We need a positioning drive for the linear units that set formats on packaging and bottling lines. The plants run and repair these machines themselves, so a dead motor or board mustn't mean a new drive. Their fitters also need to set the bus address and jog the axis at the machine. With the power off they wind it with a 3 mm hexagon key, and a heavy hand on that key mustn't break anything.

It hangs on the unit's 10 mm spindle, which has a 3 x 3 key, and our existing torque arm stops it turning. The arm bolts to the drive's front face with two M4 screws, 20 mm apart and 55 mm below the spindle axis. We want 5 N m at 100 rpm for one minute in four, and 10 N m at peak. The 24 V motor supply gives 86 W at rated load; the logic has its own 24 V line, so the bus stays up after a stop. The spindles lock themselves. Customers' harnesses end in a 9-pole M23 for power and two M12 A-coded connectors for CANopen. The drive must know its position over at least 300 turns, to 0.5° of spindle, with no battery. Keep it within 225 mm long, 70 wide and 110 high with its connectors, and under 2.5 kg. Lines get hosed down, so IP67, in halls up to 40 °C.

We'll build 1,000 a year, and each should cost us under €450. We're a machining shop with three-axis mills and lathes, two fitters for assembly, and €20,000 for all new tooling.

## Design

**What the brief turns into**

The output needs 5 N m x 10.5 rad/s = 52 W, so motor and gears together must reach 52/86 = 61%. At 10 N m the torque arm pulls on its screws with 10/0.055 = 180 N, and the output shaft feels that force too. The spindle also carries the whole drive, about 20 N. The worst gear load may come from the fitter's key rather than the motor.

**1. Put the motor under the output, not behind it**

The arm's screws lie 55 mm below the spindle, so the front face has to reach down there anyway. That leaves room for a 42 mm motor below the output shaft. An in-line planetary drive would be slimmer, but its motor would cover the rear end of the output shaft, where I want the position sensor, and it needs internal gears. A single-start worm at 35:1 with a 5° lead and 3° friction angle gives tan 5°/tan 8° = 62%. With a 77% motor, that makes 48% overall, which misses the power limit.

The housing is 60 x 100, with the output axis 30 below its top. The motor clears the tube's inner wall by 0.7 mm at the side and below.

**2. Three spur stages to reach 5 N m**

A bought 24 V brushless motor, 42 x 75, gives 0.18 N m at 3,540 rpm on 3.6 A. Ratios of 42/12, 43/14 and 46/14 make 35.3:1. Taking 80% for the gears, 0.18 x 35.3 x 0.8 = 5.1 N m, and 10.6 N m at the 7.5 A limit. Two stages would need about 5.9 each: 83 teeth on a 14-tooth pinion, or 83 mm at module 1, in a tube 54 mm wide inside.

The last mesh carries 10/0.023 = 435 N on 11 mm of face. Its contact stress is 190 x 2.5 x √(435/(11 x 14) x 1.30), about 910 MPa, so the gears are case-hardened 16MnCr5.

**3. Bearings that fit between the screws**

A 6903 carries the front of the output shaft and a 6001 the rear, 42.5 mm apart between centres. At peak the front one takes about 300 N from the gear and 280 N from the arm's reaction at the collar, against a static rating of 2,550 N. A 6003 is 35 mm outside and, with the lead-in of its seat, would leave no metal to the O-ring recesses of the upper face screws; the 6903 leaves 2.5 mm.

The second countershaft's front bearing takes 307 N from its pinion and 73 N from its wheel. A 626 stands 950 N. The first countershaft runs in two 686 bearings.

**4. A clamp that doesn't let water in**

The stainless output shaft has a blind 10 H7 bore, 22 deep, in a 16 mm end. Four slits let a two-part collar close it, and one of them is 3 mm wide for the spindle's key. They end 3 mm before the housing's front face, so they never reach the shaft seal. Two M5 screws at about 4 kN each give 2 x 0.12 x 8,000 x 0.005 = 9.6 N m by friction, and the key carries the rest.

**5. Position without a battery**

A sensor on the motor would read through the gears' backlash, about 0.44° at the output by tooth play alone. That nearly uses up the 0.5°. The sensing therefore starts on the output shaft. A 17-tooth gear there drives wheels of 18 and 19 teeth, each of the three with a magnet under its own angle sensor. The three angles repeat only after 18 x 19 = 342 turns.

**6. A hand drive that gives way**

Driving the motor's rear end by key would put the key where the service controls sit. I use a separate spindle with a second drive pinion on the first wheel, behind a slotted plug. A tolerance ring between spindle and key socket slips at 0.55 N m. Without losses that is 19 N m at the output and 350 N at the arm's screws, and it loads the 626 to about 730 N, still under 950 N. The last mesh then sees 910 x √1.94, about 1,270 MPa, under the 1,500 or so that case-hardened teeth stand. The price is a spindle that always idles with the motor. A key still in it when the power returns would whirl at up to 3,540 rpm. Before release the drive must get a switch that cuts off the motor's power stage, without software, whenever the slotted plug is out. The model doesn't have it, and without it safe hand winding is missed. Three things have to be worked out: how the switch senses the plug without a new way in for water, as the interface board lies 10.5 mm from the plug's end; how its signal reaches the power stage; and how a stuck switch or a broken wire also keeps the motor off.

**7. Housing, water and heat**

Milling the housing from solid would cut away over four fifths of each block, and a die-casting tool would take most of the tooling money. An extruded 6063 tube with 3 mm walls needs one modest die and gives four screw ports. Milled plates close its ends. The housing seals run inside the corner screws, so those need no rings. The torque arm's threads are blind and ringed, so fitting the arm doesn't open the housing.

The motor's heat goes through its flange, the gear carrier and the gear case to the front plate. A mean loss of 10 W over 0.0645 m² at 11 W/m²K warms the housing by about 14 K.

**8. Boards and leads**

- The encoder board sits behind the output shaft.
- The power board stands along one wall on an aluminium bracket, which leads its heat to the gear carrier.
- The interface board sits on the rear plate. Its joystick lies behind a screwed cap. The USB port and address switches that belong beside it aren't in the model yet, nor are the boards' chips, angle sensors included.
- A 12 ohm resistor takes braking energy: 32²/12 = 85 W.
- All leads stay behind the gear carrier. The board leads have latched plugs, and the ribbon and supply wires have slack to draw the rear plate 50 mm back.

**How the pieces are made**

- End plates, gear case, gear carrier and motor flange: milled 6061. In the gear case and in the carrier, the seats of the output shaft and countershafts are cut in one set-up.
- Steel gears and countershafts: turned, hobbed and hardened; the wheels and countershafts are also ground on their seats.
- Output shaft, collar, service cap, slotted plug, hand spindle and key socket: turned 303 stainless.
- Encoder gears and bridge: moulded, in four small moulds.
- Bracket and spindle guard: laser-cut and bent sheet.
- Bought: motor, bearings, seals, connectors and screws. One M3 x 12 screw serves ten places.
- Sent out, as our mills and lathes can't do it: extrusion, anodising, hobbing, hardening, grinding, moulding, sheet work and the circuit boards.

**Assembly**

1. Press dowels and encoder pins into the carrier, then fit the rear bearings, shafts and wheels.
2. Grease the gears and close the gear case.
3. Press on the front bearings, with each shaft backed from behind.
4. Fit the front plate and shaft seal.
5. Fit the hand spindle, the motor on its flange, then the key socket, which would block the motor's way.
6. Add encoder, spindle guard, bracket and power board, and plug in the leads.
7. Slide on the tube, connect and close the rear plate, screw in the plugs, and fit the collar.

For a new motor, take off the rear plate and tube, unplug the motor's leads, and remove the guard, the key socket and the flange's other two screws. The gear case stays shut. The spare motor must come with its pinion bonded and pinned in.

**Check against the brief**

- **5 N m at 100 rpm, one minute in four:** 5.1 N m and 100 rpm by calculation. There is almost no reserve, and gear efficiency is to be tested.
- **10 N m peak:** 10.6 N m by calculation; to be tested.
- **86 W:** 24 x 3.6 = 86 W, with no reserve; to be tested.
- **Size:** met, 201.8 x 60 x 100 mm against 225 x 70 x 110.
- **Mass:** met, 2.0 kg nominal against 2.5. Connectors and details may bring it to 2.2 kg.
- **Spindle, arm and harnesses:** met, but the arm needs screws long enough to replace the lower two face screws and reach through the 10 mm front plate. The buyer must still confirm the M23 pins: 1 logic, 6 motor power, 8 ground.
- **300 turns without a battery:** met, 342.
- **0.5°:** to be tested, after calibrating the magnets.
- **IP67:** to be tested, with all connectors and plugs fitted.
- **40 °C hall:** about 54 °C at the housing; to be tested.
- **Hand winding:** missed until the slotted plug has its switch, because a key left in could hurt the fitter. A 3 mm key does wind the spindle. The slip torque is to be tested, and whether the linear unit stands the 19 N m that it can let through.
- **Bus alive after a stop:** met, by separate supplies.
- **Address and jogging at the machine:** jogging met, by the joystick behind the cap. Setting the address isn't shown: its switches must be chosen and placed within reach through the cap's opening.
- **Repair:** met; the motor and each board can be replaced, the interface board together with the two M12 connectors soldered to it.
- **€450 and €20,000:** not costed. The bought motor, plain spur gears, extruded tube and shared pinion and screws serve them, but pieces, outside work, die and moulds must be priced before release, and the two fitters' hours for 1,000 a year worked out.

Weak spots are the thin torque reserve, the idling hand spindle in its sintered bush, and the brake resistor. The resistor is rated 50 W, so 85 W is for short stops only; how short has to be worked out before release, and the bush needs an endurance run.

design.py (build123d, millimetres) builds the pieces and their assembly, and ends with product, the parts list, where each made piece names the folder of its shop programs. Its other words: bodies: what moves as one, the first standing still; joins: how the copies of a body hold; joints: a tree, each at 0 in the pose drawn; flexible: thin and springy; couples: gears, screws, belts and cables; cables: drawn only; order: each copy with the way it comes from, and how far; show: about six seconds of the product at work; part_of: the larger machine; yearly: how many are made in a year; spec: the ratings, loads, sizes and flows of such a product; drives: what moves each axis; tools: tool points with their payload. Part 1 of 3:

FILE: design.py
"""Positioning drive for linear units: 24 V, 5 N m at 100 rpm for one minute in four, hollow shaft 10 H7, CANopen.

Every piece on an axis is built along its own z, which becomes the drive's x. Places on the
cross-section are (across, up), as seen from behind; stations along the drive count from the front face.
"""
import math
from collections import namedtuple

from build123d import *


# Housing
LENGTH, WIDTH, HEIGHT = 164, 60, 100
EDGE_R = 4.5
CORNER_INSET = 4.5
RELIEF, RELIEF_DEPTH = 9.5, 3.5
FLANGE, SPIGOT = 7, 3  # of both end plates
PLATE = FLANGE + SPIGOT
TUBE_LENGTH = LENGTH - 2 * FLANGE
WALL, BOSS_R, CAVITY_R = 3, 5.5, 3
REGISTER, REGISTER_DEPTH = 0.3, SPIGOT + 0.5  # milled a side out of the extruded cavity at both ends, to centre the plates
SPIGOT_PLAY, GEARBOX_PLAY = 0.05, 0.5  # a side, in the register and in the cavity
SPIGOT_AT = REGISTER - SPIGOT_PLAY
CORD, GROOVE_W, GROOVE_DEPTH = 1.5, 2, 1.15  # O-ring cord and its groove
GROOVE_AT = SPIGOT_AT + GROOVE_W / 2  # middle of the housing seal, outside the cavity
THIN_CORD, THIN_GROOVE_W, THIN_GROOVE_DEPTH = 1, 1.3, 0.75
CORNER_SCREW_L, CORNER_THREAD, CORNER_DRILL, PORT_D = 16, 15, 18, 3.4  # the ports are extruded small, and drilled true to the register
LEAD = 0.3  # lead-in of bores and shaft ends
CORNERS = [(side * (WIDTH / 2 - CORNER_INSET), up) for up in (CORNER_INSET, HEIGHT - CORNER_INSET) for side in (-1, 1)]
# The torque arm, sold apart, goes on with longer screws in place of the lower two, which take 180 N at the peak torque.
# Their threads are blind and have O-rings round them, so the housing stays shut; the dowels and the upper two hold the gearbox meanwhile.
FACE_SCREWS = [(-15, 85), (15, 85), (-10, 15), (10, 15)]
FACE_SINK_D, FACE_SINK_DEPTH = 8, 4
FACE_SCREW_L, FACE_THREAD, FACE_DRILL = 12, 7.2, 8.3
FACE_RING, FACE_RECESS_D = 4.5, 6.8  # bore of the O-ring round each face screw, and the recess that centres it

# Metric screws: pitch, tap drill, clearance hole, and the head of ISO 4762 with its key
Screw = namedtuple("Screw", "d pitch core clear head high key")
M2_5 = Screw(2.5, 0.45, 2.05, 2.7, 4.5, 2.5, 2)
M3 = Screw(3, 0.5, 2.5, 3.4, 5.5, 3, 2.5)
M4 = Screw(4, 0.7, 3.3, 4.5, 7, 4, 3)
M5 = Screw(5, 0.8, 4.2, 5.5, 8.5, 5, 4)
M5_LOW = M5._replace(high=3.5, key=3)  # DIN 7984
M3_SINK_D = 6
M3_SCREW_L = 12  # one length for the tie, flange and bracket screws
M3_CONE_D, M3_COUNTERSINK = 6.72, 6.9  # head of ISO 10642, and the countersink that puts it just under the face

# Ball bearings: bore, outside, width, outside of the inner ring, the hole in the shoulder behind them, and their seat on the shaft (k5 or m5).
# All have contact seals (2RS); those that are tight on both rings have C3 clearance.
Bearing = namedtuple("Bearing", "d outer w ring shoulder journal")
FRONT_BEARING = Bearing(17, 30, 7, 21.2, 27, 17.011)  # 6903, which leaves room for the O-rings of the upper face screws
REAR_BEARING = Bearing(12, 28, 8, 17.1, 22, 12.01)  # 6001
SMALL_BEARING = Bearing(6, 13, 5, 8.2, 11, 6.006)  # 686
SECOND_BEARING = Bearing(6, 19, 6, 10.2, 16, 6.006)  # 626: 950 N static, against 380 N at the peak torque and 730 N when the hand drive slips
HAND_SEAT_D = 12.994  # K7; the countershafts' bearings slide into seats of H7
INNER_RELIEF, ANVIL_HOLE = 0.5, 5  # over the inner rings, and for the pin that backs a countershaft under the press
WAVE_D, WAVE_BORE, WAVE_T, WAVE_ROOM = 27.6, 23, 0.3, 1.4  # preloads the 6001
WAVE_HIGH = WAVE_ROOM + 0.2  # it is 2.4 high when free

# Gears, 20 degrees: 42/12 x 43/14 x 46/14 = 35.3 to 1
Gear = namedtuple("Gear", "module teeth shift backlash")
DRIVE_PINION, FIRST_WHEEL = Gear(0.6, 12, 0.3, 0.04), Gear(0.6, 42, -0.3, 0.04)
FIRST_PINION, SECOND_WHEEL = Gear(0.8, 14, 0.3, 0.05), Gear(0.8, 43, -0.3, 0.05)
SECOND_PINION, OUTPUT_WHEEL = Gear(1, 14, 0.3, 0.06), Gear(1, 46, -0.3, 0.06)
# 17 teeth on the output drive 18 and 19: the three angles repeat after 18 x 19 = 342 turns
ENCODER_DRIVER, ENCODER_18, ENCODER_19 = Gear(1, 17, 0, 0.15), Gear(1, 18, 0, 0.15), Gear(1, 19, 0, 0.15)
PRESSURE_ANGLE = 20
TIGHT = 0.02  # interference of the press fits
SLIP = 0.02  # play of the keyed, piloted and pinned seats
GLUE_GAP = 0.1  # play of the bonded seats


def tip_d(gear):
    return gear.module * (gear.teeth + 2 + 2 * gear.shift)


def centres(a, b):
    return a.module * (a.teeth + b.teeth) / 2


def heading(p, q):
    return math.degrees(math.atan2(q[1] - p[1], q[0] - p[0]))


def polar(p, distance, angle):
    return p[0] + distance * math.cos(math.radians(angle)), p[1] + distance * math.sin(math.radians(angle))


def apex(p, from_p, q, from_q):
    """The place at these distances from p and q, to the left of the line from p to q."""
    base = math.dist(p, q)
    return polar(p, from_p, heading(p, q) + math.degrees(math.acos((from_p**2 + base**2 - from_q**2) / (2 * from_p * base))))


def meshed(gear, at, turn, mate, mate_at):
    """The angle at which mate has its gaps on the teeth of gear."""
    line = heading(at, mate_at)
    return line + 180 + (180 - (turn - line) * gear.teeth) / mate.teeth


# Axes
OUTPUT = (0, 70)
HAND = (-13, 42)  # the hand drive lies behind the slotted plug
MOTOR = (5.3, 24.7)
FIRST = apex(MOTOR, centres(DRIVE_PINION, FIRST_WHEEL), HAND, centres(DRIVE_PINION, FIRST_WHEEL))
SECOND = apex(OUTPUT, centres(SECOND_PINION, OUTPUT_WHEEL), FIRST, centres(FIRST_PINION, SECOND_WHEEL))
COUNTER_18 = polar(OUTPUT, centres(ENCODER_DRIVER, ENCODER_18), 140)
COUNTER_19 = polar(OUTPUT, centres(ENCODER_DRIVER, ENCODER_19), 220)
OUTPUT_TURN = 180  # the key slit faces the near side
SECOND_TURN = meshed(OUTPUT_WHEEL, OUTPUT, OUTPUT_TURN, SECOND_PINION, SECOND)
FIRST_TURN = meshed(SECOND_WHEEL, SECOND, SECOND_TURN, FIRST_PINION, FIRST)
MOTOR_TURN = meshed(FIRST_WHEEL, FIRST, FIRST_TURN, DRIVE_PINION, MOTOR)
HAND_TURN = meshed(FIRST_WHEEL, FIRST, FIRST_TURN, DRIVE_PINION, HAND)
TURN_18 = meshed(ENCODER_DRIVER, OUTPUT, OUTPUT_TURN, ENCODER_18, COUNTER_18)
TURN_19 = meshed(ENCODER_DRIVER, OUTPUT, OUTPUT_TURN, ENCODER_19, COUNTER_19)

# Gearbox: a cup, closed by the carrier. It keeps the grease in, and leads the motor's heat to the front plate.
CASE_FLOOR, ROOM_DEPTH, CARRIER_T = 10, 30, 11
GEARS_FROM = PLATE + CASE_FLOOR
CARRIER_FRONT = GEARS_FROM + ROOM_DEPTH
CARRIER_REAR = CARRIER_FRONT + CARRIER_T
CASE_WALL, ROOM_R, DOWEL_BOSS_R = 1.7, 8.5, 4.2
ROOM_BOTTOM = WALL + GEARBOX_PLAY + CASE_WALL
ROOM_SIDE, ROOM_TOP = WIDTH / 2 - ROOM_BOTTOM, HEIGHT - ROOM_BOTTOM
ROOM_OUTLINE = [(8, ROOM_BOTTOM), (ROOM_SIDE, 22), (ROOM_SIDE, 77), (12.5, ROOM_TOP), (-12.5, ROOM_TOP), (-ROOM_SIDE, 77), (-ROOM_SIDE, 20.5), (-9.5, ROOM_BOTTOM)]
TIES = [(side * 22.5, HEIGHT / 2 + up * 35.5) for up in (-1, 1) for side in (-1, 1)]
TIE_SINK, TIE_THREAD, TIE_DRILL = 6, 9, 11
DOWELS = [(-22, 50), (16.5, 8.5)]
DOWEL_D, DOWEL_L, DOWEL_PROUD = 5, 50, 2  # they run on into the front plate
DOWEL_HOLE, DOWEL_HOLE_DEPTH = 5.1, 3
COUNTERSHAFTS = [(FIRST, SMALL_BEARING), (SECOND, SECOND_BEARING)]
# Pockets that lighten the plates: place and size
FRONT_POCKETS = [((11, 24.8), (26, 10)), ((-14.2, 40), (19, 12)), ((21.2, 46.5), (7.4, 29)), ((0, 11.5), (10, 12))]  # in the front plate and the gear case, face to face
CARRIER_POCKETS = [((1.5, 12), (18, 10)), ((21, 62), (7.4, 24))]
POCKET_DEPTH, INNER_POCKET_DEPTH, POCKET_R = 7, 8, 3.5

# Output shaft and collar
PROJECTION = 17.5
BORE = 10  # H7, for the spindle of a size 40 linear unit
BORE_DEPTH = 22
CLAMP_D, SLIT, KEY_SLIT = 16, 1.2, 3  # the wide slit takes the spindle's key, DIN 6885 3 x 3
SLIT_DEPTH = 14.5
SEAL_D, SEAL_W, SEAL_PROUD = 28, 7, 0.5
SEAL_SHOULDER_D, SEAL_LEAD, SEAL_TRACK_D = 25, 1.5, 16.98  # the front bearing slides over the track
FRONT_BEARING_AT = PLATE - 2  # the bearing also pilots the front plate
OUTPUT_SHOULDER_D, OUTPUT_SEAT_D, OUTPUT_NECK_D = 20, 14, 10
OUTPUT_WHEEL_AT, OUTPUT_WHEEL_W = GEARS_FROM + 1, 11
# Holes that lighten a wheel: their number and size, and the radius of their circle
WebHoles = namedtuple("WebHoles", "count d r")
OUTPUT_HOLES, SECOND_HOLES = WebHoles(6, 9, 15), WebHoles(8, 5, 11)
STUB_D, STUB_FLAT, STUB_L = 5, 2, 5  # drives the encoder
COLLAR_D, COLLAR_W, COLLAR_GAP, COLLAR_EDGE = 34, 13, 1.5, 0.4
COLLAR_SCREW_AT, COLLAR_SEAT, COLLAR_SINK_D, COLLAR_SCREW_L = 12, 5.5, 9, 16
# Circlips DIN 471: groove diameter, height of the lugs, width of the back
Circlip = namedtuple("Circlip", "groove lug back")
FRONT_CLIP, WHEEL_CLIP = Circlip(16.2, 3.8, 2.3), Circlip(13.4, 3.5, 2.1)
CLIP_T, CLIP_SLOT = 1, 1.1
# Keys DIN 6885 A: width, length, depth in the shaft, depth in the hub, and the radius that keeps the hub's corners from cracking
Key = namedtuple("Key", "w length shaft hub corner")
OUTPUT_KEY, SECOND_KEY, FIRST_KEY = Key(5, 10, 3, 2.3, 0.5), Key(3, 6, 1.8, 1.4, 0.3), Key(2, 6, 1.2, 1, 0.3)

# Countershafts
SHOULDER_D, SHOULDER_R, END_PLAY = 8, 0.6, 0.1
SECOND_SEAT_D, FIRST_SEAT_D = 10, 8
SECOND_WHEEL_AT, SECOND_WHEEL_W = OUTPUT_WHEEL_AT + OUTPUT_WHEEL_W + 1.5, 8
FIRST_WHEEL_AT, FIRST_WHEEL_W = SECOND_WHEEL_AT + SECOND_WHEEL_W + 1, 6.5
OVERLAP = 0.5  # by which a pinion stands out past the front of its wheel

# Motor and hand drive
MOTOR_D, MOTOR_L = 42, 75
MOTOR_PILOT_D, MOTOR_PILOT_L, MOTOR_SHAFT_D = 16, 2, 8
MOTOR_SCREWS = [polar(MOTOR, 12.5, angle) for angle in range(45, 360, 90)]
MOTOR_SCREW_L, MOTOR_THREAD = 10, 7
# The motor goes on last and comes off first, with its flange, which is screwed to the carrier from behind
MOUNT_T, MOUNT_R, MOUNT_PILOT_D, MOUNT_PILOT_L, MOUNT_BORE, MOUNT_RECESS = 4, 4.5, 11, 3, 9, MOTOR_PILOT_L + 0.2
MOUNT_OUTLINE = [(-25, 16), (-14.5, 4), (16, 4), (26, 14), (26, 46.5), (-1.5, 46.5), (-13.5, 34.5), (-25, 34.5)]
GUARD_SCREWS = [(-20.2, 22), (-20.2, 31)]
MOUNT_SCREWS = [(22.5, 43), (-12, 7.5), *GUARD_SCREWS]
MOTOR_AT = CARRIER_REAR + MOUNT_T
MOTOR_OUTLET, MOTOR_OUTLET_ANGLE, MOTOR_OUTLET_HIGH = 56, 110, 2  # where the leads leave
ROTOR_D, MOTOR_BELL = 22, 12
PINION_AT, PINION_W = FIRST_WHEEL_AT - OVERLAP, FIRST_WHEEL_W + 2 * OVERLAP
PINION_SHOULDER = CARRIER_FRONT + 2
PINION_NECK_D, PINION_SOCKET_D, PINION_SHANK_L, PINION_SOCKET_DEPTH = 6, 4, 9, 10
CROSS_PIN_D, CROSS_PIN_L, CROSS_PIN_AT = 1.5, 8, 2.3  # behind the pinion's shoulder
HAND_BEARING_AT = CARRIER_REAR - SMALL_BEARING.w
BUSH_BORE, BUSH_D, BUSH_L, BUSH_FLANGE_D, BUSH_FLANGE_T, BUSH_PLAY = 6, 10, 6, 14, 2, 0.04
SPINDLE_D, SPINDLE_L, SPINDLE_END_L = 7, 88.5, 8.5
# A tolerance ring between spindle and key socket slips at 0.55 N m: three times what the rated load asks, and 15 N m at the output
CLUTCH_D, CLUTCH_SEAT_D, CLUTCH_W, CLUTCH_PLAY = 6, 5, 6, 0.1
CLUTCH_SHEET, CLUTCH_WAVES, CLUTCH_SQUEEZE = 0.15, 9, 0.1
SOCKET_D, SOCKET_CUP_L, SOCKET_BORE_DEPTH, SOCKET_TAIL_D, SOCKET_TAIL_L = 9, 11, 9.5, BUSH_BORE - BUSH_PLAY, 6.5
SOCKET_KEY, SOCKET_KEY_PLAY, SOCKET_KEY_DEPTH, SOCKET_PILOT_DEPTH = 3, 0.06, 4, 5  # for a 3 mm hexagon key
# The guard roofs the hand spindle from the near wall to the motor, and the leads lie on it
GUARD_AT, GUARD_L, GUARD_W, GUARD_T, GUARD_BEND, GUARD_LIP = (-26, 49), 80, 20, 1, 1, 5.5
GUARD_SKIRT, GUARD_FOOT, GUARD_FOOT_FROM, GUARD_FOOT_TO, GUARD_TAPER, GUARD_HOLE, GUARD_R = 10, 9.5, 14, 31, (10, 40), 3.2, 2

# Encoder
ENCODER_AT = CARRIER_REAR + 0.1
ENCODER_FOOT, ENCODER_TEETH_W, ENCODER_HIGH, ENCODER_HUB_D, ENCODER_HUB_R = 0.5, 3, 7.8, 9, 0.8
MAGNET_D, MAGNET_T = 6, 2.5  # magnetised across
PIN_D, PIN_L, PIN_PLAY = 3, 16, 0.2
POSTS = [(-23, 70), (4.5, 88), (4.5, 53)]
POST_D, POST_SUNK, DRAFT = 6, 1, 1
BRIDGE_AT, BRIDGE_T, BRIDGE_HOLE = 4, 2, 10  # behind the carrier
BRIDGE_OUTLINE = [(-26.3, 53), (-14, 49.5), (9, 49.5), (9, 91.5), (-16, 91.5), (-26.3, 84)]
BRIDGE_R = 3
ENCODER_BOARD_AT, ENCODER_SCREW_L = CARRIER_REAR + 10, 16

# Power board, on a bracket that leads its heat to the gear carrier: 0.6 W at the rated current, through 0.2 W/K
BOARD_T, BOARD_R = 1.6, 2
POWER_BOARD_L, POWER_BOARD_H, POWER_BOARD_X, POWER_BOARD_Z = 66, 46, 109, 69.5
POWER_HOLE_X, POWER_HOLE_LOW, POWER_HOLE_HIGH = 29, -16.5, 14  # from the board's middle
POWER_HOLES = [(along * POWER_HOLE_X, up) for along in (-1, 1) for up in (POWER_HOLE_LOW, POWER_HOLE_HIGH)]
PAD_L, PAD_H, PAD_T, PAD_X = 24, 26, 3.5, 119  # the clinch standoffs set its squeeze
CLINCH_D, CLINCH_L, CLINCH_EDGE = 4.2, 5, 6  # the last from a standoff's middle to the sheet's edges
BRACKET_T, BRACKET_BEND, BRACKET_FOOT, BRACKET_OUT = 2, 2, 14.5, 24
FOOT_SUNK, FOOT_PLAY = 0.5, 0.2  # a recess in the carrier locates the foot
BRACKET_AT = CARRIER_REAR - FOOT_SUNK
BRACKET_L = POWER_BOARD_X + POWER_HOLE_X + CLINCH_EDGE - BRACKET_AT
BRACKET_H, BRACKET_Z = POWER_HOLE_HIGH - POWER_HOLE_LOW + 2 * CLINCH_EDGE, POWER_BOARD_Z + (POWER_HOLE_LOW + POWER_HOLE_HIGH) / 2
CLINCH_HOLES = [(POWER_BOARD_X + x - BRACKET_AT, POWER_BOARD_Z + up - BRACKET_Z) for x, up in POWER_HOLES]
RECESS_FROM, RECESS_H, RECESS_R = BRACKET_OUT - BRACKET_FOOT - FOOT_PLAY, BRACKET_H + 2 * FOOT_PLAY, BOARD_R + FOOT_PLAY
FOOT_RELIEF_D = tip_d(ENCODER_DRIVER) + 3  # round the teeth of the encoder's driver
BRACKET_SCREWS = [(14.8, 85), (14.8, 51.5)]  # the lower one also holds the brake resistor, which ends clear of the encoder's driver
RESISTOR = BRACKET_SCREWS[-1]
BOARD_SCREW_L = 5
POWER_BOARD_Y = BRACKET_OUT - CLINCH_L
# Brake resistor, TO-220: places count from its screw hole
RESISTOR_W, RESISTOR_T, TAB_T, TAB_HOLE, TAB_END, RESISTOR_FROM, RESISTOR_TO = 10.1, 4.5, 1.5, 3.6, -2.7, 3.3, 12.3
LEG_PITCH, LEG_D, LEG_LEVEL, LEG_BEND, LEG_AT, LEG_HIGH = 5.08, 0.75, 2.7, 1.5, 15.5, 6

# Latched wire-to-board connectors, JST VH for power and GH for signals: ways, place on the board, and turn
Socket = namedtuple("Socket", "ways at turn")
SUPPLY_SOCKET, MOTOR_SOCKET = Socket(5, (28.4, 0.6), -90), Socket(3, (10, 17.5), 0)
HALL_SOCKET, SENSOR_SOCKET, RIBBON_SOCKET = Socket(6, (-28.5, 0), 90), Socket(8, (-17, -18), 180), Socket(10, (-21, 13), 90)
ENCODER_SOCKET, INTERFACE_SOCKET = Socket(8, (-10, 58), 180), Socket(10, (-9, 85), 90)
VH_PITCH, VH_POST, VH_HOLE, VH_TAIL, VH_WAFER, VH_POST_HIGH, VH_MATED = 3.96, 1.14, 1.7, 3.4, 3.2, 10.9, 16.5
GH_PITCH, GH_FLOOR, GH_HIGH, GH_MATED = 1.25, 1, 4.05, 7.3

POWER_PLUG = (-11, 67.5)
BUS_SOCKET, BUS_PLUG = (16.5, 68), (16.5, 46)
CAP = (1.5, 22.5)
EARTH = (22.5, 31)
LEDS = [(12.5, 81), (18.5, 81)]
M23_HIGH, M23_D, M23_NOSE_D, M23_BORE, M23_HEX, M23_HEX_T = 20.3, 23, 21.5, 19, 28, 3.5  # M23 x 1
M23_THREAD, M23_PITCH = 20, 1.5  # in the plate
M12_D, M12_INSERT_D, M12_PIN_R, M12_SOCKET_HIGH, M12_PLUG_HIGH = 12, 8.2, 2.5, 12, 17  # IEC 61076-2-101, 5 ways, coding A
KEY_W, KEY_HIGH, KEY_PLAY = 1.4, 0.7, 0.1  # coding keys of the three connectors
M12_THREAD, M12_NUT, M12_NUT_T = 14, 17, 3
M12_HOLE, M12_PANEL, M12_FLANGE_D, M12_FLANGE_T = 14.1, 4, 20, 3
M12_FLAT, M12_FLAT_R, M12_PLAY = 9, 3.2, 0.05  # a flat on the flange clocks it in its pocket, and takes the cable's torque
CAP_D, CAP_T, CAP_EDGE = 30, 5, 0.4
CAP_THREAD, CAP_PITCH, CAP_THREAD_L, CAP_LEAD, CAP_NECK_D, CAP_NECK_L = 25, 1.5, 10, 1, 22.8, 2.5
CAP_BORE, CAP_BORE_DEPTH = 20, 12.5  # room for the USB socket and the joystick
PLUG_D, PLUG_T, PLUG_CROWN, PLUG_SLOT, PLUG_SLOT_DEPTH = 14.5, 4.5, 1.5, 1.2, 2
PLUG_THREAD, PLUG_PITCH, PLUG_THREAD_L, PLUG_LEAD, PLUG_NECK_D, PLUG_NECK_L = 10, 1, 5.5, 0.7, 8.7, 1.5
CAP_RING, CAP_CORD, PLUG_RING = 22, 2, 8.5  # their O-rings are stretched on the necks, and kept there by the threads
SQUEEZE = 0.2  # of the cord, between the neck and a plain bore before the plate's thread
CAP_GLAND_D, PLUG_GLAND_D = CAP_NECK_D + 2 * (1 - SQUEEZE) * CAP_CORD, PLUG_NECK_D + 2 * (1 - SQUEEZE) * THIN_CORD
JOYSTICK = (CAP[0], CAP[1] + 0.2)
JOYSTICK_W, JOYSTICK_T, STICK_D, STICK_HIGH, GRIP_D, GRIP_L = 6, 2.5, 2, 15, 3, 6  # it ends 7 above the USB socket, 1 under the plate's face
STICK_PIVOT, STICK_TILT = 1.5, 6
STUD_L, STUD_IN, NUT_AF, NUT_T, WASHER_D, WASHER_BORE, WASHER_T = 20, 6, 7, 3.2, 9, 4.3, 0.8
REAR_THREAD, REAR_DRILL = 7.1, 8.2  # blind holes of the rear plate
PIPE_D = 3
PIPE_L, PIPE_HEAD, PIPE_SHANK_D = 14.5, 2, 2.5
REAR_POCKETS = [((0, 90), (30, 9.5)), ((0.3, 46), (9, 18))]
STANDOFFS = [(-18.5, 20), (21, 18), (6, 81), (-20, 82)]
STANDOFF_L, STANDOFF_STUD, STANDOFF_AF, STANDOFF_THREAD = 6, 6, 5, 4
INTERFACE_TOP = LENGTH - PLATE - STANDOFF_L
INTERFACE_W, INTERFACE_H, INTERFACE_CORNER = 51, 90, 9
INSERT_HOLE, SPINDLE_HOLE = 17, SOCKET_D + 2  # in the interface board: the power plug's insert goes through the first

BASE = (Align.CENTER, Align.CENTER, Align.MIN)
HANGING = (Align.CENTER, Align.CENTER, Align.MAX)


def above(spots, z):
    """Places for features that are cut down from the level z."""
    return Locations(*[(x, y, z) for x, y in spots])


def below(spots, z):
    """Places for features that are cut up from the level z."""
    return Locations(*[Location((x, y, z), (180, 0, 0)) for x, y in spots])


def seat(d, depth, lead=LEAD):
    """A flat-bottomed bore with its lead-in."""
    pocket(d, depth)
    Cone(d / 2, d / 2 + lead, lead, align=HANGING, mode=Mode.SUBTRACT)


def pocket(d, depth):
    Cylinder(d / 2, depth, align=HANGING, mode=Mode.SUBTRACT)


def step(d, start, end):
    """One diameter of a turned piece."""
    with Locations((0, 0, start)):
        Cylinder(d / 2, end - start, align=BASE)


def rims(part, *places):
    """The circular edges of a turned piece at these (diameter, level)."""
    circles = part.edges().filter_by(GeomType.CIRCLE)
    return [e for e in circles for d, z in places if abs(e.radius - d / 2) < 1e-4 and abs(e.arc_center.Z - z) < 1e-4]


def groove(inner_d, outer_d, start, end):
    with BuildSketch(Plane.XY.offset(start), mode=Mode.PRIVATE) as ring:
        Circle(outer_d / 2)
        Circle(inner_d / 2, mode=Mode.SUBTRACT)
    extrude(ring.sketch, amount=end - start, mode=Mode.SUBTRACT)


def ring_recess(bore, cord=CORD):
    """Diameter and depth of the recess for an O-ring that seals against a face."""
    return (bore + 2 * GROOVE_W, GROOVE_DEPTH) if cord == CORD else (bore + 2 * THIN_GROOVE_W, THIN_GROOVE_DEPTH)


def outside():
    with BuildSketch(mode=Mode.PRIVATE) as outline:
        RectangleRounded(WIDTH, HEIGHT, EDGE_R, align=(Align.CENTER, Align.MIN))
    return outline.sketch


def cavity(grow=0.0):
    """The tube's inside, with a boss in each corner, grown all round."""
    with BuildSketch(mode=Mode.PRIVATE) as outline:
        with Locations((0, HEIGHT / 2)):
            Rectangle(WIDTH - 2 * WALL, HEIGHT - 2 * WALL)
        with Locations(*CORNERS):
            Circle(BOSS_R, mode=Mode.SUBTRACT)
        fillet(outline.vertices(), CAVITY_R)
        if grow:
            offset(amount=grow)
    return outline.sketch


def reliefs():
    """The open corners in which the screw heads lie."""
    radius = RELIEF - CORNER_INSET
    with BuildSketch(mode=Mode.PRIVATE) as corners:
        with Locations(*[(x + math.copysign(radius, x), y + math.copysign(radius, y - HEIGHT / 2)) for x, y in CORNERS]):
            RectangleRounded(4 * radius, 4 * radius, radius)
    return corners.sketch


def rounded(corners, radius):
    with BuildSketch(mode=Mode.PRIVATE) as outline:
        Polygon(*corners, align=None)
        fillet(outline.vertices(), radius)
    return outline.sketch


def pocket_outline(spot, size):
    with BuildSketch(mode=Mode.PRIVATE) as outline:
        with Locations(spot):
            RectangleRounded(*size, POCKET_R)
    return outline.sketch


def lighten(pockets, level, depth):
    """Pockets from this level, upward if the depth is positive."""
    for spot, size in pockets:
        extrude(Plane.XY.offset(level) * pocket_outline(spot, size), amount=depth, mode=Mode.SUBTRACT)


def gear_room():
    """The inside of the gear case, with a boss round the upper dowel."""
    with BuildSketch(mode=Mode.PRIVATE) as outline:
        Polygon(*ROOM_OUTLINE, align=None)
        with Locations(DOWELS[0]):
            Circle(DOWEL_BOSS_R, mode=Mode.SUBTRACT)
        fillet(outline.vertices(), ROOM_R)
    return outline.sketch


def m12_flange(grow=0.0):
    """Round, with a flat toward the far wall."""
    with BuildSketch(mode=Mode.PRIVATE) as outline:
        Circle(M12_FLANGE_D / 2 + grow)
        with Locations((M12_FLAT + grow, 0)):
            Rectangle(M12_FLANGE_D, M12_FLANGE_D, align=(Align.MIN, Align.CENTER), mode=Mode.SUBTRACT)
        fillet(outline.vertices().group_by(Axis.X)[-1], M12_FLAT_R + grow)
    return outline.sketch


def toothed(gear):
    """The outline of an involute gear, with a tooth on +x."""
    alpha = math.radians(PRESSURE_ANGLE)
    pitch_r, tip_r = gear.module * gear.teeth / 2, tip_d(gear) / 2
    base_r, root_r = pitch_r * math.cos(alpha), tip_r - 2.25 * gear.module
    thickness = gear.module * (math.pi / 2 + 2 * gear.shift * math.tan(alpha)) - gear.backlash

    def half(r):  # half the angle that a tooth takes at this radius
        angle = math.acos(min(base_r / r, 1))
        return math.degrees(thickness / (2 * pitch_r) + math.tan(alpha) - alpha - math.tan(angle) + angle)

    root_fillet = 0.3 * gear.module
    start_r = max(base_r, root_r + root_fillet)
    radii = [start_r + (tip_r - start_r) * (k / 4) ** 1.5 for k in range(5)]
    flank = [(root_r, half(root_r) + math.degrees(0.8 * root_fillet / root_r)), (root_r + 0.35 * root_fillet, half(root_r + root_fillet) + math.degrees(0.3 * root_fillet / root_r))]
    flank += [(r, half(r)) for r in radii]
    pitch, edges = 360 / gear.teeth, []
    for middle in (k * pitch for k in range(gear.teeth)):
        rising = [polar((0, 0), r, middle - a) for r, a in flank]
        falling = [polar((0, 0), r, middle + a) for r, a in reversed(flank)]
        edges += [Edge.make_spline([Vector(p) for p in rising]),
                  Edge.make_three_point_arc(rising[-1], polar((0, 0), tip_r, middle), falling[0]),
                  Edge.make_spline([Vector(p) for p in falling]),
                  Edge.make_three_point_arc(falling[-1], polar((0, 0), root_r, middle + pitch / 2), polar((0, 0), root_r, middle + pitch - flank[0][1]))]
    return Face(Wire(edges))


def keyway(key, shaft_d, middle):
    """A closed keyway on +x of a shaft."""
    with BuildSketch(Plane.YZ.offset(shaft_d / 2 - key.shaft), mode=Mode.PRIVATE) as slot:
        with Locations((0, middle)):
            SlotOverall(key.length, key.w, rotation=90)
    extrude(slot.sketch, amount=2 * key.shaft, mode=Mode.SUBTRACT)


# ---- Housing

def make_housing_tube():
    with BuildPart() as tube:
        extrude(outside(), amount=TUBE_LENGTH)
        extrude(cavity(), amount=TUBE_LENGTH, mode=Mode.SUBTRACT)
        for level, depth in ((0, REGISTER_DEPTH), (TUBE_LENGTH, -REGISTER_DEPTH)):
            extrude(Plane.XY.offset(level) * cavity(REGISTER), amount=depth, mode=Mode.SUBTRACT)
        faces = tube.faces().filter_by(Plane.XY).sort_by(Axis.Z)
        chamfer([e for end in (faces[0], faces[-1]) for e in end.inner_wires()[0].edges()], LEAD)
        with above(CORNERS, TUBE_LENGTH):
            Hole(PORT_D / 2)
        for places in (above(CORNERS, TUBE_LENGTH), below(CORNERS, 0)):
            with places:
                pocket(M5.d, CORNER_THREAD)
                pocket(M5.core, CORNER_DRILL)
    return tube.part


def end_plate():
    """What both end plates share: outer face on z = 0, spigot and seal groove above."""
    with BuildPart(mode=Mode.PRIVATE) as plate:
        extrude(outside(), amount=FLANGE)
        with BuildSketch(Plane.XY.offset(FLANGE)):
            add(cavity(GROOVE_AT + GROOVE_W / 2))
            add(cavity(GROOVE_AT - GROOVE_W / 2), mode=Mode.SUBTRACT)
        extrude(amount=-GROOVE_DEPTH, mode=Mode.SUBTRACT)
        extrude(Plane.XY.offset(FLANGE) * cavity(SPIGOT_AT), amount=SPIGOT)
        chamfer(plate.faces().sort_by(Axis.Z)[-1].edges(), LEAD)
        extrude(reliefs(), amount=RELIEF_DEPTH, mode=Mode.SUBTRACT)
        with above(CORNERS, FLANGE):
            pocket(M5.clear, FLANGE)
    return plate.part


def make_front_plate():
    with BuildPart() as plate:
        add(end_plate())
        with below([OUTPUT], 0):
            seat(SEAL_D, SEAL_W - SEAL_PROUD)
            Hole(SEAL_SHOULDER_D / 2)
        with above([OUTPUT], PLATE):
            seat(FRONT_BEARING.outer, PLATE - FRONT_BEARING_AT)
        with below(FACE_SCREWS, 0):
            CounterBoreHole(M4.clear / 2, FACE_SINK_D / 2, FACE_SINK_DEPTH)
        with above(FACE_SCREWS, PLATE):
            pocket(FACE_RECESS_D, THIN_GROOVE_DEPTH)
        for spot, bearing in COUNTERSHAFTS:
            with above([spot], PLATE):
                pocket(bearing.shoulder, INNER_RELIEF)
        with above(DOWELS, PLATE):
            seat(DOWEL_HOLE, DOWEL_HOLE_DEPTH)
        lighten(FRONT_POCKETS, PLATE, -POCKET_DEPTH)
    return plate.part


def make_rear_plate():
    """Outer face on z = 0, the inside below."""
    with BuildPart() as plate:
        add(mirror(end_plate(), Plane.XY, mode=Mode.PRIVATE))
        with above([POWER_PLUG], 0):
            Hole(M23_THREAD / 2)
            pocket(*ring_recess(M23_THREAD))
        for spot, thread, gland_d, gland_l in ((CAP, CAP_THREAD, CAP_GLAND_D, CAP_NECK_L), (HAND, PLUG_THREAD, PLUG_GLAND_D, PLUG_NECK_L)):
            with above([spot], 0):
                Hole(thread / 2)
                seat(gland_d, gland_l)
        with below([HAND], -PLATE):
            seat(BUSH_D, BUSH_L - BUSH_FLANGE_T)
        for spot in (BUS_SOCKET, BUS_PLUG):
            extrude(Pos(*spot, -PLATE) * m12_flange(M12_PLAY), amount=PLATE - M12_PANEL, mode=Mode.SUBTRACT)
        chamfer([e for mouth in plate.faces().sort_by(Axis.Z)[0].inner_wires() if len(mouth.edges()) > 1 for e in mouth.edges()], LEAD)
        with below([BUS_SOCKET, BUS_PLUG], -PLATE):
            Hole(M12_HOLE / 2)
        with above(LEDS, 0):
            CounterBoreHole(PIPE_SHANK_D / 2, PIPE_D / 2, PIPE_HEAD)
        with above([EARTH], 0):
            pocket(M4.d, REAR_THREAD)
            pocket(M4.core, REAR_DRILL)
        with below(STANDOFFS, -PLATE):
            pocket(M2_5.d, REAR_THREAD)
            pocket(M2_5.core, REAR_DRILL)
        lighten(REAR_POCKETS, -PLATE, POCKET_DEPTH)
    return plate.part


def make_service_cap():
    with BuildPart() as cap:
        step(CAP_D, 0, CAP_T)  # knurled
        step(CAP_NECK_D, -CAP_NECK_L, 0)
        step(CAP_THREAD, -CAP_THREAD_L, -CAP_NECK_L)
        chamfer(rims(cap, (CAP_D, CAP_T)), CAP_EDGE)
        chamfer(rims(cap, (CAP_THREAD, -CAP_THREAD_L)), CAP_LEAD)
        with below([(0, 0)], -CAP_THREAD_L):
            pocket(CAP_BORE, CAP_BORE_DEPTH)
    return cap.part


def make_slotted_plug():
    with BuildPart() as plug:
        with BuildSketch(Plane.XZ):
            with BuildLine():
                Polyline((0, PLUG_T), (0, 0), (PLUG_D / 2, 0), (PLUG_D / 2, PLUG_T - PLUG_CROWN))
                TangentArc((0, PLUG_T), (PLUG_D / 2, PLUG_T - PLUG_CROWN), tangent=(1, 0))
            make_face()
        revolve(axis=Axis.Z)
        step(PLUG_NECK_D, -PLUG_NECK_L, 0)
        step(PLUG_THREAD, -PLUG_THREAD_L, -PLUG_NECK_L)
        chamfer(rims(plug, (PLUG_THREAD, -PLUG_THREAD_L)), PLUG_LEAD)
        with Locations((0, 0, PLUG_T)):
            Box(PLUG_SLOT, 2 * PLUG_D, 2 * PLUG_SLOT_DEPTH, mode=Mode.SUBTRACT)
    return plug.part


# ---- Gearbox

def make_gear_case():
    high = CASE_FLOOR + ROOM_DEPTH
    with BuildPart() as case:
        extrude(cavity(-GEARBOX_PLAY), amount=high)
        extrude(Plane.XY.offset(high) * gear_room(), amount=-ROOM_DEPTH, mode=Mode.SUBTRACT)
        with below([OUTPUT], 0):
            seat(FRONT_BEARING.outer, FRONT_BEARING_AT + FRONT_BEARING.w - PLATE)
            pocket(FRONT_BEARING.shoulder, CASE_FLOOR)
        for spot, bearing in COUNTERSHAFTS:
            with below([spot], 0):
                seat(bearing.outer, bearing.w)
                pocket(bearing.shoulder, CASE_FLOOR)
        with below(FACE_SCREWS, 0):
            pocket(M4.d, FACE_THREAD)
            pocket(M4.core, FACE_DRILL)  # blind, so that no water creeps along the thread
        with above(TIES, high):
            pocket(M3.d, TIE_THREAD)
            pocket(M3.core, TIE_DRILL)
        with above(DOWELS, high):
            seat(DOWEL_D + SLIP, high)
        lighten(FRONT_POCKETS, 0, INNER_POCKET_DEPTH)
    return case.part


def make_gear_carrier():
    with BuildPart() as carrier:
        extrude(cavity(-GEARBOX_PLAY), amount=CARRIER_T)
        with below([OUTPUT], 0):
            seat(REAR_BEARING.outer, REAR_BEARING.w + WAVE_ROOM)
            Hole(REAR_BEARING.shoulder / 2)
        for spot, bearing in COUNTERSHAFTS:
            with below([spot], 0):
                seat(bearing.outer, bearing.w)
                pocket(bearing.shoulder, bearing.w + INNER_RELIEF)
                Hole(ANVIL_HOLE / 2)  # the motor's flange shuts it
        with above([HAND], CARRIER_T):
            seat(HAND_SEAT_D, SMALL_BEARING.w)  # the motor's flange shuts it in
            Hole(SMALL_BEARING.shoulder / 2)
        with above([MOTOR], CARRIER_T):
            seat(MOUNT_PILOT_D, CARRIER_T)
        with above(TIES, CARRIER_T):
            CounterBoreHole(M3.clear / 2, M3_SINK_D / 2, TIE_SINK)
        with below(DOWELS, 0):
            seat(DOWEL_D - TIGHT, CARRIER_T)
        with below([COUNTER_18, COUNTER_19], 0):
            seat(PIN_D - TIGHT, CARRIER_T)
        with below(MOUNT_SCREWS + BRACKET_SCREWS, 0):
            Hole(M3.d / 2)
        with above(POSTS, CARRIER_T):
            pocket(POST_D, POST_SUNK)
            Hole(M2_5.d / 2)
        with BuildSketch(Plane.XY.offset(CARRIER_T)):  # recess for the bracket's foot, open to the far edge
            with Locations((RECESS_FROM, BRACKET_Z)):
                RectangleRounded(WIDTH / 2, RECESS_H, RECESS_R, align=(Align.MIN, Align.CENTER))
        extrude(amount=-FOOT_SUNK, mode=Mode.SUBTRACT)
        lighten(CARRIER_POCKETS, 0, INNER_POCKET_DEPTH)
    return carrier.part


def make_motor_flange():
    """z = 0 is the gear carrier's rear face."""
    with BuildPart() as flange:
        extrude(rounded(MOUNT_OUTLINE, MOUNT_R), amount=MOUNT_T)
        with Locations(MOTOR):
            step(MOUNT_PILOT_D - SLIP, -MOUNT_PILOT_L, 0)
        chamfer(rims(flange, (MOUNT_PILOT_D - SLIP, -MOUNT_PILOT_L)), LEAD)
        with above([MOTOR], MOUNT_T):
            seat(MOTOR_PILOT_D, MOUNT_RECESS)
            Hole(MOUNT_BORE / 2)
        with below(MOTOR_SCREWS, 0):
            CounterSinkHole(M3.clear / 2, M3_COUNTERSINK / 2, counter_sink_angle=90)
        with above(MOUNT_SCREWS, MOUNT_T):
            Hole(M3.clear / 2)
    return flange.part


def make_output_shaft():
    """z = 0 is the housing's front face; key slit, keyway and flat lie on +x."""
    slit_end, bearing_end = SLIT_DEPTH - PROJECTION, FRONT_BEARING_AT + FRONT_BEARING.w
    rear_end, clip_at = CARRIER_FRONT + REAR_BEARING.w, OUTPUT_WHEEL_AT + OUTPUT_WHEEL_W
    with BuildPart() as shaft:
        step(CLAMP_D, -PROJECTION, slit_end)
        with Locations((0, 0, slit_end)):
            Cone(CLAMP_D / 2, SEAL_TRACK_D / 2, SEAL_LEAD, align=BASE)  # leads the seal's lip on
        step(SEAL_TRACK_D, slit_end + SEAL_LEAD, FRONT_BEARING_AT)
        step(FRONT_BEARING.journal, FRONT_BEARING_AT, bearing_end)
        step(OUTPUT_SHOULDER_D, bearing_end, OUTPUT_WHEEL_AT)
        step(OUTPUT_SEAT_D - SLIP, OUTPUT_WHEEL_AT, CARRIER_FRONT)
        step(REAR_BEARING.journal, CARRIER_FRONT, rear_end)
        step(OUTPUT_NECK_D, rear_end, ENCODER_AT)
        step(STUB_D, ENCODER_AT, ENCODER_AT + STUB_L)
        chamfer(rims(shaft, (CLAMP_D, -PROJECTION), (OUTPUT_SEAT_D - SLIP, CARRIER_FRONT), (REAR_BEARING.journal, rear_end), (STUB_D, ENCODER_AT + STUB_L)), LEAD)
        groove(FRONT_CLIP.groove, OUTPUT_SHOULDER_D, FRONT_BEARING_AT - CLIP_SLOT, FRONT_BEARING_AT)
        groove(WHEEL_CLIP.groove, OUTPUT_SHOULDER_D, clip_at, clip_at + CLIP_SLOT)
        with below([(0, 0)], -PROJECTION):
            seat(BORE, BORE_DEPTH)
        with Locations((0, 0, -PROJECTION)):
            Box(SLIT, COLLAR_D, SLIT_DEPTH, align=BASE, mode=Mode.SUBTRACT)
            Box(COLLAR_D, SLIT, SLIT_DEPTH, align=BASE, mode=Mode.SUBTRACT)
        with BuildSketch(Plane.YZ):
            with Locations((0, -PROJECTION)):
                SlotOverall(2 * SLIT_DEPTH, KEY_SLIT, rotation=90)
        extrude(amount=CLAMP_D, mode=Mode.SUBTRACT)
        keyway(OUTPUT_KEY, OUTPUT_SEAT_D, OUTPUT_WHEEL_AT + OUTPUT_WHEEL_W / 2)
        with Locations((STUB_FLAT, 0, ENCODER_AT)):
            Box(STUB_D, STUB_D, STUB_L, align=(Align.MIN, Align.CENTER, Align.MIN), mode=Mode.SUBTRACT)
    return shaft.part


def collar_half():
    """Half a ring on +y, its front face on z = 0."""
    with BuildPart(mode=Mode.PRIVATE) as half:
        step(COLLAR_D, 0, COLLAR_W)
        Hole(CLAMP_D / 2)
        chamfer(rims(half, (COLLAR_D, 0), (COLLAR_D, COLLAR_W)), COLLAR_EDGE)
        chamfer(rims(half, (CLAMP_D, 0), (CLAMP_D, COLLAR_W)), LEAD)
        split(bisect_by=Plane.ZX.offset(COLLAR_GAP / 2))
    return half.part


def collar_screws(level):
    return Locations(*[Location((side * COLLAR_SCREW_AT, level, COLLAR_W / 2), (-90, 0, 0)) for side in (-1, 1)])


def make_collar_cap():
    with BuildPart() as half:
        add(collar_half())
        with collar_screws(COLLAR_D / 2):
            CounterBoreHole(M5.clear / 2, COLLAR_SINK_D / 2, COLLAR_D / 2 - COLLAR_SEAT)
    return half.part


def make_collar_base():
    with BuildPart() as half:
        add(collar_half())
        with collar_screws(COLLAR_D / 2):
            Hole(M5.d / 2)
    return half.part


def wheel(gear, width, bore, key):
    with BuildPart(mode=Mode.PRIVATE) as blank:
        extrude(toothed(gear), amount=width)
        with above([(0, 0)], width):
            seat(bore, width)
        with below([(0, 0)], 0):
            seat(bore, width)
        with BuildSketch():
            RectangleRounded(bore / 2 + key.hub, key.w, key.corner, align=(Align.MIN, Align.CENTER))
        extrude(amount=width, mode=Mode.SUBTRACT)
    return blank.part


def web_spots(holes):
    """The keyway points between two of them."""
    return [polar((0, 0), holes.r, (k + 0.5) * 360 / holes.count) for k in range(holes.count)]


def make_output_wheel():
    with BuildPart() as gear:
        add(wheel(OUTPUT_WHEEL, OUTPUT_WHEEL_W, OUTPUT_SEAT_D, OUTPUT_KEY))
        with Locations(*web_spots(OUTPUT_HOLES)):
            Hole(OUTPUT_HOLES.d / 2)
    return gear.part


def make_second_wheel():
    with BuildPart() as gear:
        add(wheel(SECOND_WHEEL, SECOND_WHEEL_W, SECOND_SEAT_D, SECOND_KEY))
        with Locations(*web_spots(SECOND_HOLES)):
            Hole(SECOND_HOLES.d / 2)
    return gear.part


def make_first_wheel():
    with BuildPart() as gear:
        add(wheel(FIRST_WHEEL, FIRST_WHEEL_W, FIRST_SEAT_D, FIRST_KEY))
    return gear.part


REAR_SHOULDER, JOURNAL_D = CARRIER_FRONT - END_PLAY / 2, SMALL_BEARING.journal


def stations(bearing):
    """Front end, front shoulder and rear end of a countershaft; its journals end 0.2 inside the bearings."""
    shoulder, journal_l = PLATE + bearing.w + END_PLAY / 2, bearing.w - 0.2
    return shoulder - journal_l, shoulder, REAR_SHOULDER + journal_l


def countershaft(bearing, pinion, teeth_from, wheel_at, seat_d, seat_end, key, key_at):
    """A pinion cut on its shaft, with the seat of the wheel that drives it; z = 0 is the housing's front face."""
    front, front_shoulder, rear = stations(bearing)
    with BuildPart(mode=Mode.PRIVATE) as shaft:
        step(bearing.journal, front, rear)
        step(SHOULDER_D, front_shoulder, REAR_SHOULDER)
        step(seat_d + TIGHT, wheel_at, seat_end)
        chamfer(rims(shaft, (bearing.journal, front), (bearing.journal, rear), (seat_d + TIGHT, seat_end)), LEAD)
        keyway(key, seat_d, key_at)
        extrude(Plane.XY.offset(teeth_from) * toothed(pinion), amount=wheel_at - teeth_from)
        fillet(rims(shaft, (SHOULDER_D, teeth_from)), SHOULDER_R)
    return shaft.part


SECOND_KEY_AT = SECOND_WHEEL_AT + SECOND_WHEEL_W / 2
FIRST_KEY_AT = FIRST_WHEEL_AT + FIRST_WHEEL_W - FIRST_KEY.length / 2
SECOND_SHAFT = (SECOND_BEARING, SECOND_PINION, OUTPUT_WHEEL_AT - OVERLAP, SECOND_WHEEL_AT, SECOND_SEAT_D, SECOND_WHEEL_AT + SECOND_WHEEL_W + OVERLAP, SECOND_KEY, SECOND_KEY_AT)
FIRST_SHAFT = (SMALL_BEARING, FIRST_PINION, SECOND_WHEEL_AT - OVERLAP, FIRST_WHEEL_AT, FIRST_SEAT_D, REAR_SHOULDER, FIRST_KEY, FIRST_KEY_AT)


def make_second_shaft():
    with BuildPart() as shaft:
        add(countershaft(*SECOND_SHAFT))
    return shaft.part


def make_first_shaft():
    with BuildPart() as shaft:
        add(countershaft(*FIRST_SHAFT))
    return shaft.part


def cross_hole(z):
    with Locations(Location((0, 0, z), (0, 90, 0))):
        Hole(CROSS_PIN_D / 2)


def make_drive_pinion():
    """Bonded and pinned in the motor's shaft, and in the hand spindle; z = 0 is its shoulder."""
    teeth_from = PINION_AT - PINION_SHOULDER
    with BuildPart() as pinion:
        step(PINION_SOCKET_D - SLIP, 0, PINION_SHANK_L)
        chamfer(rims(pinion, (PINION_SOCKET_D - SLIP, PINION_SHANK_L)), LEAD)
        step(PINION_NECK_D, teeth_from + PINION_W, 0)
        cross_hole(CROSS_PIN_AT)
        extrude(Plane.XY.offset(teeth_from) * toothed(DRIVE_PINION), amount=PINION_W)
    return pinion.part


SPINDLE_NOSE_L = CARRIER_REAR - PINION_SHOULDER
CLUTCH_AT = SPINDLE_L + (SPINDLE_END_L - CLUTCH_W) / 2
SOCKET_L = SOCKET_CUP_L + SOCKET_TAIL_L


def make_hand_spindle():
    end = SPINDLE_L + SPINDLE_END_L
    with BuildPart() as spindle:
        step(JOURNAL_D, 0, SPINDLE_NOSE_L)
        step(SPINDLE_D, SPINDLE_NOSE_L, SPINDLE_L)
        step(CLUTCH_D - CLUTCH_PLAY, SPINDLE_L, end)
        chamfer(rims(spindle, (JOURNAL_D, 0), (CLUTCH_D - CLUTCH_PLAY, end)), LEAD)
        groove(CLUTCH_SEAT_D, SPINDLE_D, CLUTCH_AT - CLUTCH_PLAY, CLUTCH_AT + CLUTCH_W + CLUTCH_PLAY)
        with below([(0, 0)], 0):
            seat(PINION_SOCKET_D, PINION_SOCKET_DEPTH)
        cross_hole(CROSS_PIN_AT)
    return spindle.part

def make_key_socket():
    """Its cup grips the hand spindle through the tolerance ring; its tail runs in the bush."""
    with BuildPart() as socket:
        step(SOCKET_D, 0, SOCKET_CUP_L)
        step(SOCKET_TAIL_D, SOCKET_CUP_L, SOCKET_L)
        chamfer(rims(socket, (SOCKET_D, 0), (SOCKET_D, SOCKET_CUP_L)), LEAD)
        chamfer(rims(socket, (SOCKET_TAIL_D, SOCKET_L)), 2 * LEAD)
        with below([(0, 0)], 0):
            seat(CLUTCH_D, SOCKET_BORE_DEPTH)
        with above([(0, 0)], SOCKET_L):
            seat(SOCKET_KEY, SOCKET_PILOT_DEPTH)
        with BuildSketch(Plane.XY.offset(SOCKET_L)):
            RegularPolygon((SOCKET_KEY + SOCKET_KEY_PLAY) / 2, 6, major_radius=False)
        extrude(amount=-SOCKET_KEY_DEPTH, mode=Mode.SUBTRACT)
    return socket.part


GUARD_TANGENT = GUARD_BEND + GUARD_T


def guard_wall():
    """The corners of the guard's wall, from the roof's bend down."""
    return [(GUARD_L, GUARD_TANGENT), (GUARD_L, GUARD_SKIRT), (GUARD_TAPER[1], GUARD_SKIRT), (GUARD_TAPER[0], GUARD_FOOT_TO), (GUARD_TANGENT, GUARD_FOOT_TO),
            (GUARD_TANGENT, GUARD_TANGENT)]


def make_spindle_guard():
    """Its wall lies on z = 0, with y down from the roof; the foot rises at x = 0."""
    with BuildPart() as guard:
        with BuildSketch() as wall:
            Polygon(*guard_wall(), align=None)
            fillet([v for v in wall.vertices() if v.X > GUARD_TANGENT + 1 and v.Y > GUARD_TANGENT + 1], GUARD_R)
        extrude(amount=GUARD_T, dir=(0, 0, 1))
        with BuildSketch(Plane.YZ.offset(GUARD_TANGENT)):  # roof and lip
            with Locations((0, GUARD_W / 2)):
                RectangleRounded(GUARD_W, GUARD_W, GUARD_TANGENT, align=(Align.MIN, Align.CENTER))
            with Locations((GUARD_T, GUARD_W / 2)):
                RectangleRounded(GUARD_W, GUARD_W - 2 * GUARD_T, GUARD_BEND, align=(Align.MIN, Align.CENTER), mode=Mode.SUBTRACT)
            Polygon((0, 0), (GUARD_TANGENT, 0), (GUARD_TANGENT, GUARD_TANGENT), (GUARD_LIP, GUARD_TANGENT), (GUARD_LIP, GUARD_W), (0, GUARD_W), align=None, mode=Mode.INTERSECT)
        extrude(amount=GUARD_L - GUARD_TANGENT)
        with BuildSketch(Plane.XZ.offset(-GUARD_FOOT_TO)):  # foot
            RectangleRounded(GUARD_W, GUARD_W, GUARD_TANGENT, align=Align.MIN)
            with Locations((GUARD_T, GUARD_T)):
                RectangleRounded(GUARD_W, GUARD_W, GUARD_BEND, align=Align.MIN, mode=Mode.SUBTRACT)
            Rectangle(GUARD_TANGENT, GUARD_FOOT, align=Align.MIN, mode=Mode.INTERSECT)
        extrude(amount=GUARD_FOOT_TO - GUARD_FOOT_FROM)
        fillet([e for e in guard.edges().filter_by(Axis.X) if abs(e.center().Z - GUARD_FOOT) < 1e-4], GUARD_R)
        with Locations(*[Location((GUARD_T, GUARD_AT[1] - up, across - GUARD_AT[0]), (0, 90, 0)) for across, up in GUARD_SCREWS]):
            pocket(GUARD_HOLE, GUARD_T)
    return guard.part


# ---- Encoder

def encoder_gear(gear):
    """A gear with a hub, into which its magnet is bonded."""
    with BuildPart(mode=Mode.PRIVATE) as blank:
        step(ENCODER_HUB_D, 0, ENCODER_FOOT)
        extrude(Plane.XY.offset(ENCODER_FOOT) * toothed(gear), amount=ENCODER_TEETH_W)
        with BuildSketch(Plane.XY.offset(ENCODER_FOOT + ENCODER_TEETH_W)):
            Circle(ENCODER_HUB_D / 2)
        extrude(amount=ENCODER_HIGH - ENCODER_FOOT - ENCODER_TEETH_W, taper=DRAFT)
        fillet(rims(blank, (ENCODER_HUB_D, ENCODER_FOOT + ENCODER_TEETH_W)), ENCODER_HUB_R)
        fillet(rims(blank, (ENCODER_HUB_D, ENCODER_FOOT)), ENCODER_HUB_R / 2)
        with above([(0, 0)], ENCODER_HIGH):
            seat(MAGNET_D + GLUE_GAP, MAGNET_T)
    return blank.part


def make_encoder_driver():
    with BuildPart() as gear:
        add(encoder_gear(ENCODER_DRIVER))
        with BuildSketch():
            Circle((STUB_D + GLUE_GAP) / 2)
            with Locations((STUB_FLAT + GLUE_GAP / 2, 0)):
                Rectangle(STUB_D, STUB_D, align=(Align.MIN, Align.CENTER), mode=Mode.SUBTRACT)
        extrude(amount=ENCODER_HIGH, mode=Mode.SUBTRACT)
        chamfer(gear.faces().filter_by(Plane.XY).sort_by(Axis.Z)[0].inner_wires()[0].edges(), LEAD)
    return gear.part


def make_encoder_wheel_18():
    with BuildPart() as gear:
        add(encoder_gear(ENCODER_18))
        Hole((PIN_D + PIN_PLAY) / 2)
    return gear.part


def make_encoder_wheel_19():
    with BuildPart() as gear:
        add(encoder_gear(ENCODER_19))
        Hole((PIN_D + PIN_PLAY) / 2)
    return gear.part


def make_encoder_bridge():
    """Keeps the wheels on their pins and carries the sensor board; z = 0 is the gear carrier's rear face."""
    with BuildPart() as bridge:
        extrude(Plane.XY.offset(BRIDGE_AT) * rounded(BRIDGE_OUTLINE, BRIDGE_R), amount=BRIDGE_T)
        for start, end in ((BRIDGE_AT, -POST_SUNK), (BRIDGE_AT + BRIDGE_T, ENCODER_BOARD_AT - CARRIER_REAR)):
            with BuildSketch(Plane.XY.offset(start)):
                with Locations(*POSTS):
                    Circle(POST_D / 2)
            extrude(amount=end - start, taper=DRAFT)
        with above([OUTPUT, COUNTER_18, COUNTER_19], 0):
            Hole(BRIDGE_HOLE / 2)
        with above(POSTS, 0):
            Hole(M2_5.clear / 2)
    return bridge.part


def make_encoder_board():
    with BuildPart() as board:
        extrude(rounded(BRIDGE_OUTLINE, BRIDGE_R), amount=BOARD_T)
        with above(POSTS, 0):
            Hole(M2_5.clear / 2)
    return board.part


# ---- Power and interface boards

def posts(socket):
    """Where the posts of a VH header stand, from pin 1 on."""
    return [polar(socket.at, (k - (socket.ways - 1) / 2) * VH_PITCH, socket.turn) for k in range(socket.ways)]


def make_power_board():
    with BuildPart() as board:
        with BuildSketch():
            RectangleRounded(POWER_BOARD_L, POWER_BOARD_H, BOARD_R)
        extrude(amount=BOARD_T)
        with above(POWER_HOLES, 0):
            Hole(M2_5.clear / 2)
        with above(posts(SUPPLY_SOCKET) + posts(MOTOR_SOCKET), 0):
            Hole(VH_HOLE / 2)
    return board.part


def make_board_bracket():
    """The long leg lies on z = 0 along x; the foot rises at x = 0."""
    with BuildPart() as bracket:
        with BuildSketch(Plane.XZ) as section:
            Polygon((0, 0), (BRACKET_L, 0), (BRACKET_L, BRACKET_T), (BRACKET_T, BRACKET_T), (BRACKET_T, BRACKET_FOOT), (0, BRACKET_FOOT), align=None)
            fillet(section.vertices().sort_by_distance((BRACKET_T, BRACKET_T, 0))[0], BRACKET_BEND)
            fillet(section.vertices().sort_by_distance((0, 0, 0))[0], BRACKET_BEND + BRACKET_T)
        extrude(amount=BRACKET_H / 2, both=True)
        tips = bracket.edges().filter_by(Axis.Z).group_by(Axis.X)[-1] + bracket.edges().filter_by(Axis.X).group_by(Axis.Z)[-1]
        fillet(tips, BOARD_R)
        with above(CLINCH_HOLES, BRACKET_T):
            pocket(CLINCH_D, BRACKET_T)
        for spots, d in ((BRACKET_SCREWS, M3.clear), ([OUTPUT], FOOT_RELIEF_D)):
            with Locations(*[Location((BRACKET_T, up - BRACKET_Z, BRACKET_OUT - across), (0, 90, 0)) for across, up in spots]):
                pocket(d, BRACKET_T)
    return bracket.part


def make_thermal_pad():
    with BuildPart() as pad:
        with BuildSketch():
            RectangleRounded(PAD_L, PAD_H, BOARD_R)
        extrude(amount=PAD_T)
    return pad.part


def m12_pins(centre=(0, 0)):
    return [polar(centre, M12_PIN_R, angle) for angle in range(45, 360, 90)] + [centre]


M12_TAIL_D, M12_TAIL_HOLE, M12_TAIL_L = 1, 1.3, 3


def make_interface_board():
    with BuildPart() as board:
        with BuildSketch() as outline:
            with Locations((0, HEIGHT / 2)):
                Rectangle(INTERFACE_W, INTERFACE_H)
            chamfer(outline.vertices(), INTERFACE_CORNER)
            with Locations(POWER_PLUG):
                Circle(INSERT_HOLE / 2, mode=Mode.SUBTRACT)
            with Locations(HAND):
                Circle(SPINDLE_HOLE / 2, mode=Mode.SUBTRACT)
        extrude(amount=BOARD_T)
        with above(STANDOFFS, 0):
            Hole(M2_5.clear / 2)
        with above(m12_pins(BUS_SOCKET) + m12_pins(BUS_PLUG), 0):
            Hole(M12_TAIL_HOLE / 2)
    return board.part


# ---- Bought parts

def hexagon(across_flats, start, end, mode=Mode.ADD):
    """A hexagon with its corners on y."""
    with BuildSketch(Plane.XY.offset(start), mode=Mode.PRIVATE) as flats:
        RegularPolygon(across_flats / 2, 6, major_radius=False, rotation=30)
    extrude(flats.sketch, amount=end - start, mode=mode)


def make_socket_screw(size, length):
    with BuildPart() as screw:
        step(size.head, 0, size.high)
        step(size.d, -length, 0)
        fillet(rims(screw, (size.head, size.high)), 0.1 * size.d)
        chamfer(rims(screw, (size.d, -length)), 0.12 * size.d)
        hexagon(size.key, 0.4 * size.high, size.high, Mode.SUBTRACT)
    return screw.part


def make_countersunk_screw(length):
    """ISO 10642 M3."""
    high = (M3_CONE_D - M3.d) / 2
    with BuildPart() as screw:
        Cone(M3.d / 2, M3_CONE_D / 2, high, align=HANGING)
        step(M3.d, -length, -high)
        chamfer(rims(screw, (M3.d, -length)), 0.12 * M3.d)
        hexagon(2, -1.3, 0, Mode.SUBTRACT)
    return screw.part


def make_nut(across_flats, bore, high):
    with BuildPart() as nut:
        step(1.16 * across_flats, 0, high)
        chamfer(nut.edges().filter_by(GeomType.CIRCLE), min(0.075 * across_flats, high / 4))
        hexagon(across_flats, 0, high, Mode.INTERSECT)
        Hole(bore / 2)
    return nut.part


def make_ring(outer, bore, high):
    with BuildPart() as ring:
        step(outer, 0, high)
        Hole(bore / 2)
    return ring.part


def make_pin(d, length, lead):
    with BuildPart() as pin:
        step(d, 0, length)
        chamfer(pin.edges().filter_by(GeomType.CIRCLE), lead)
    return pin.part
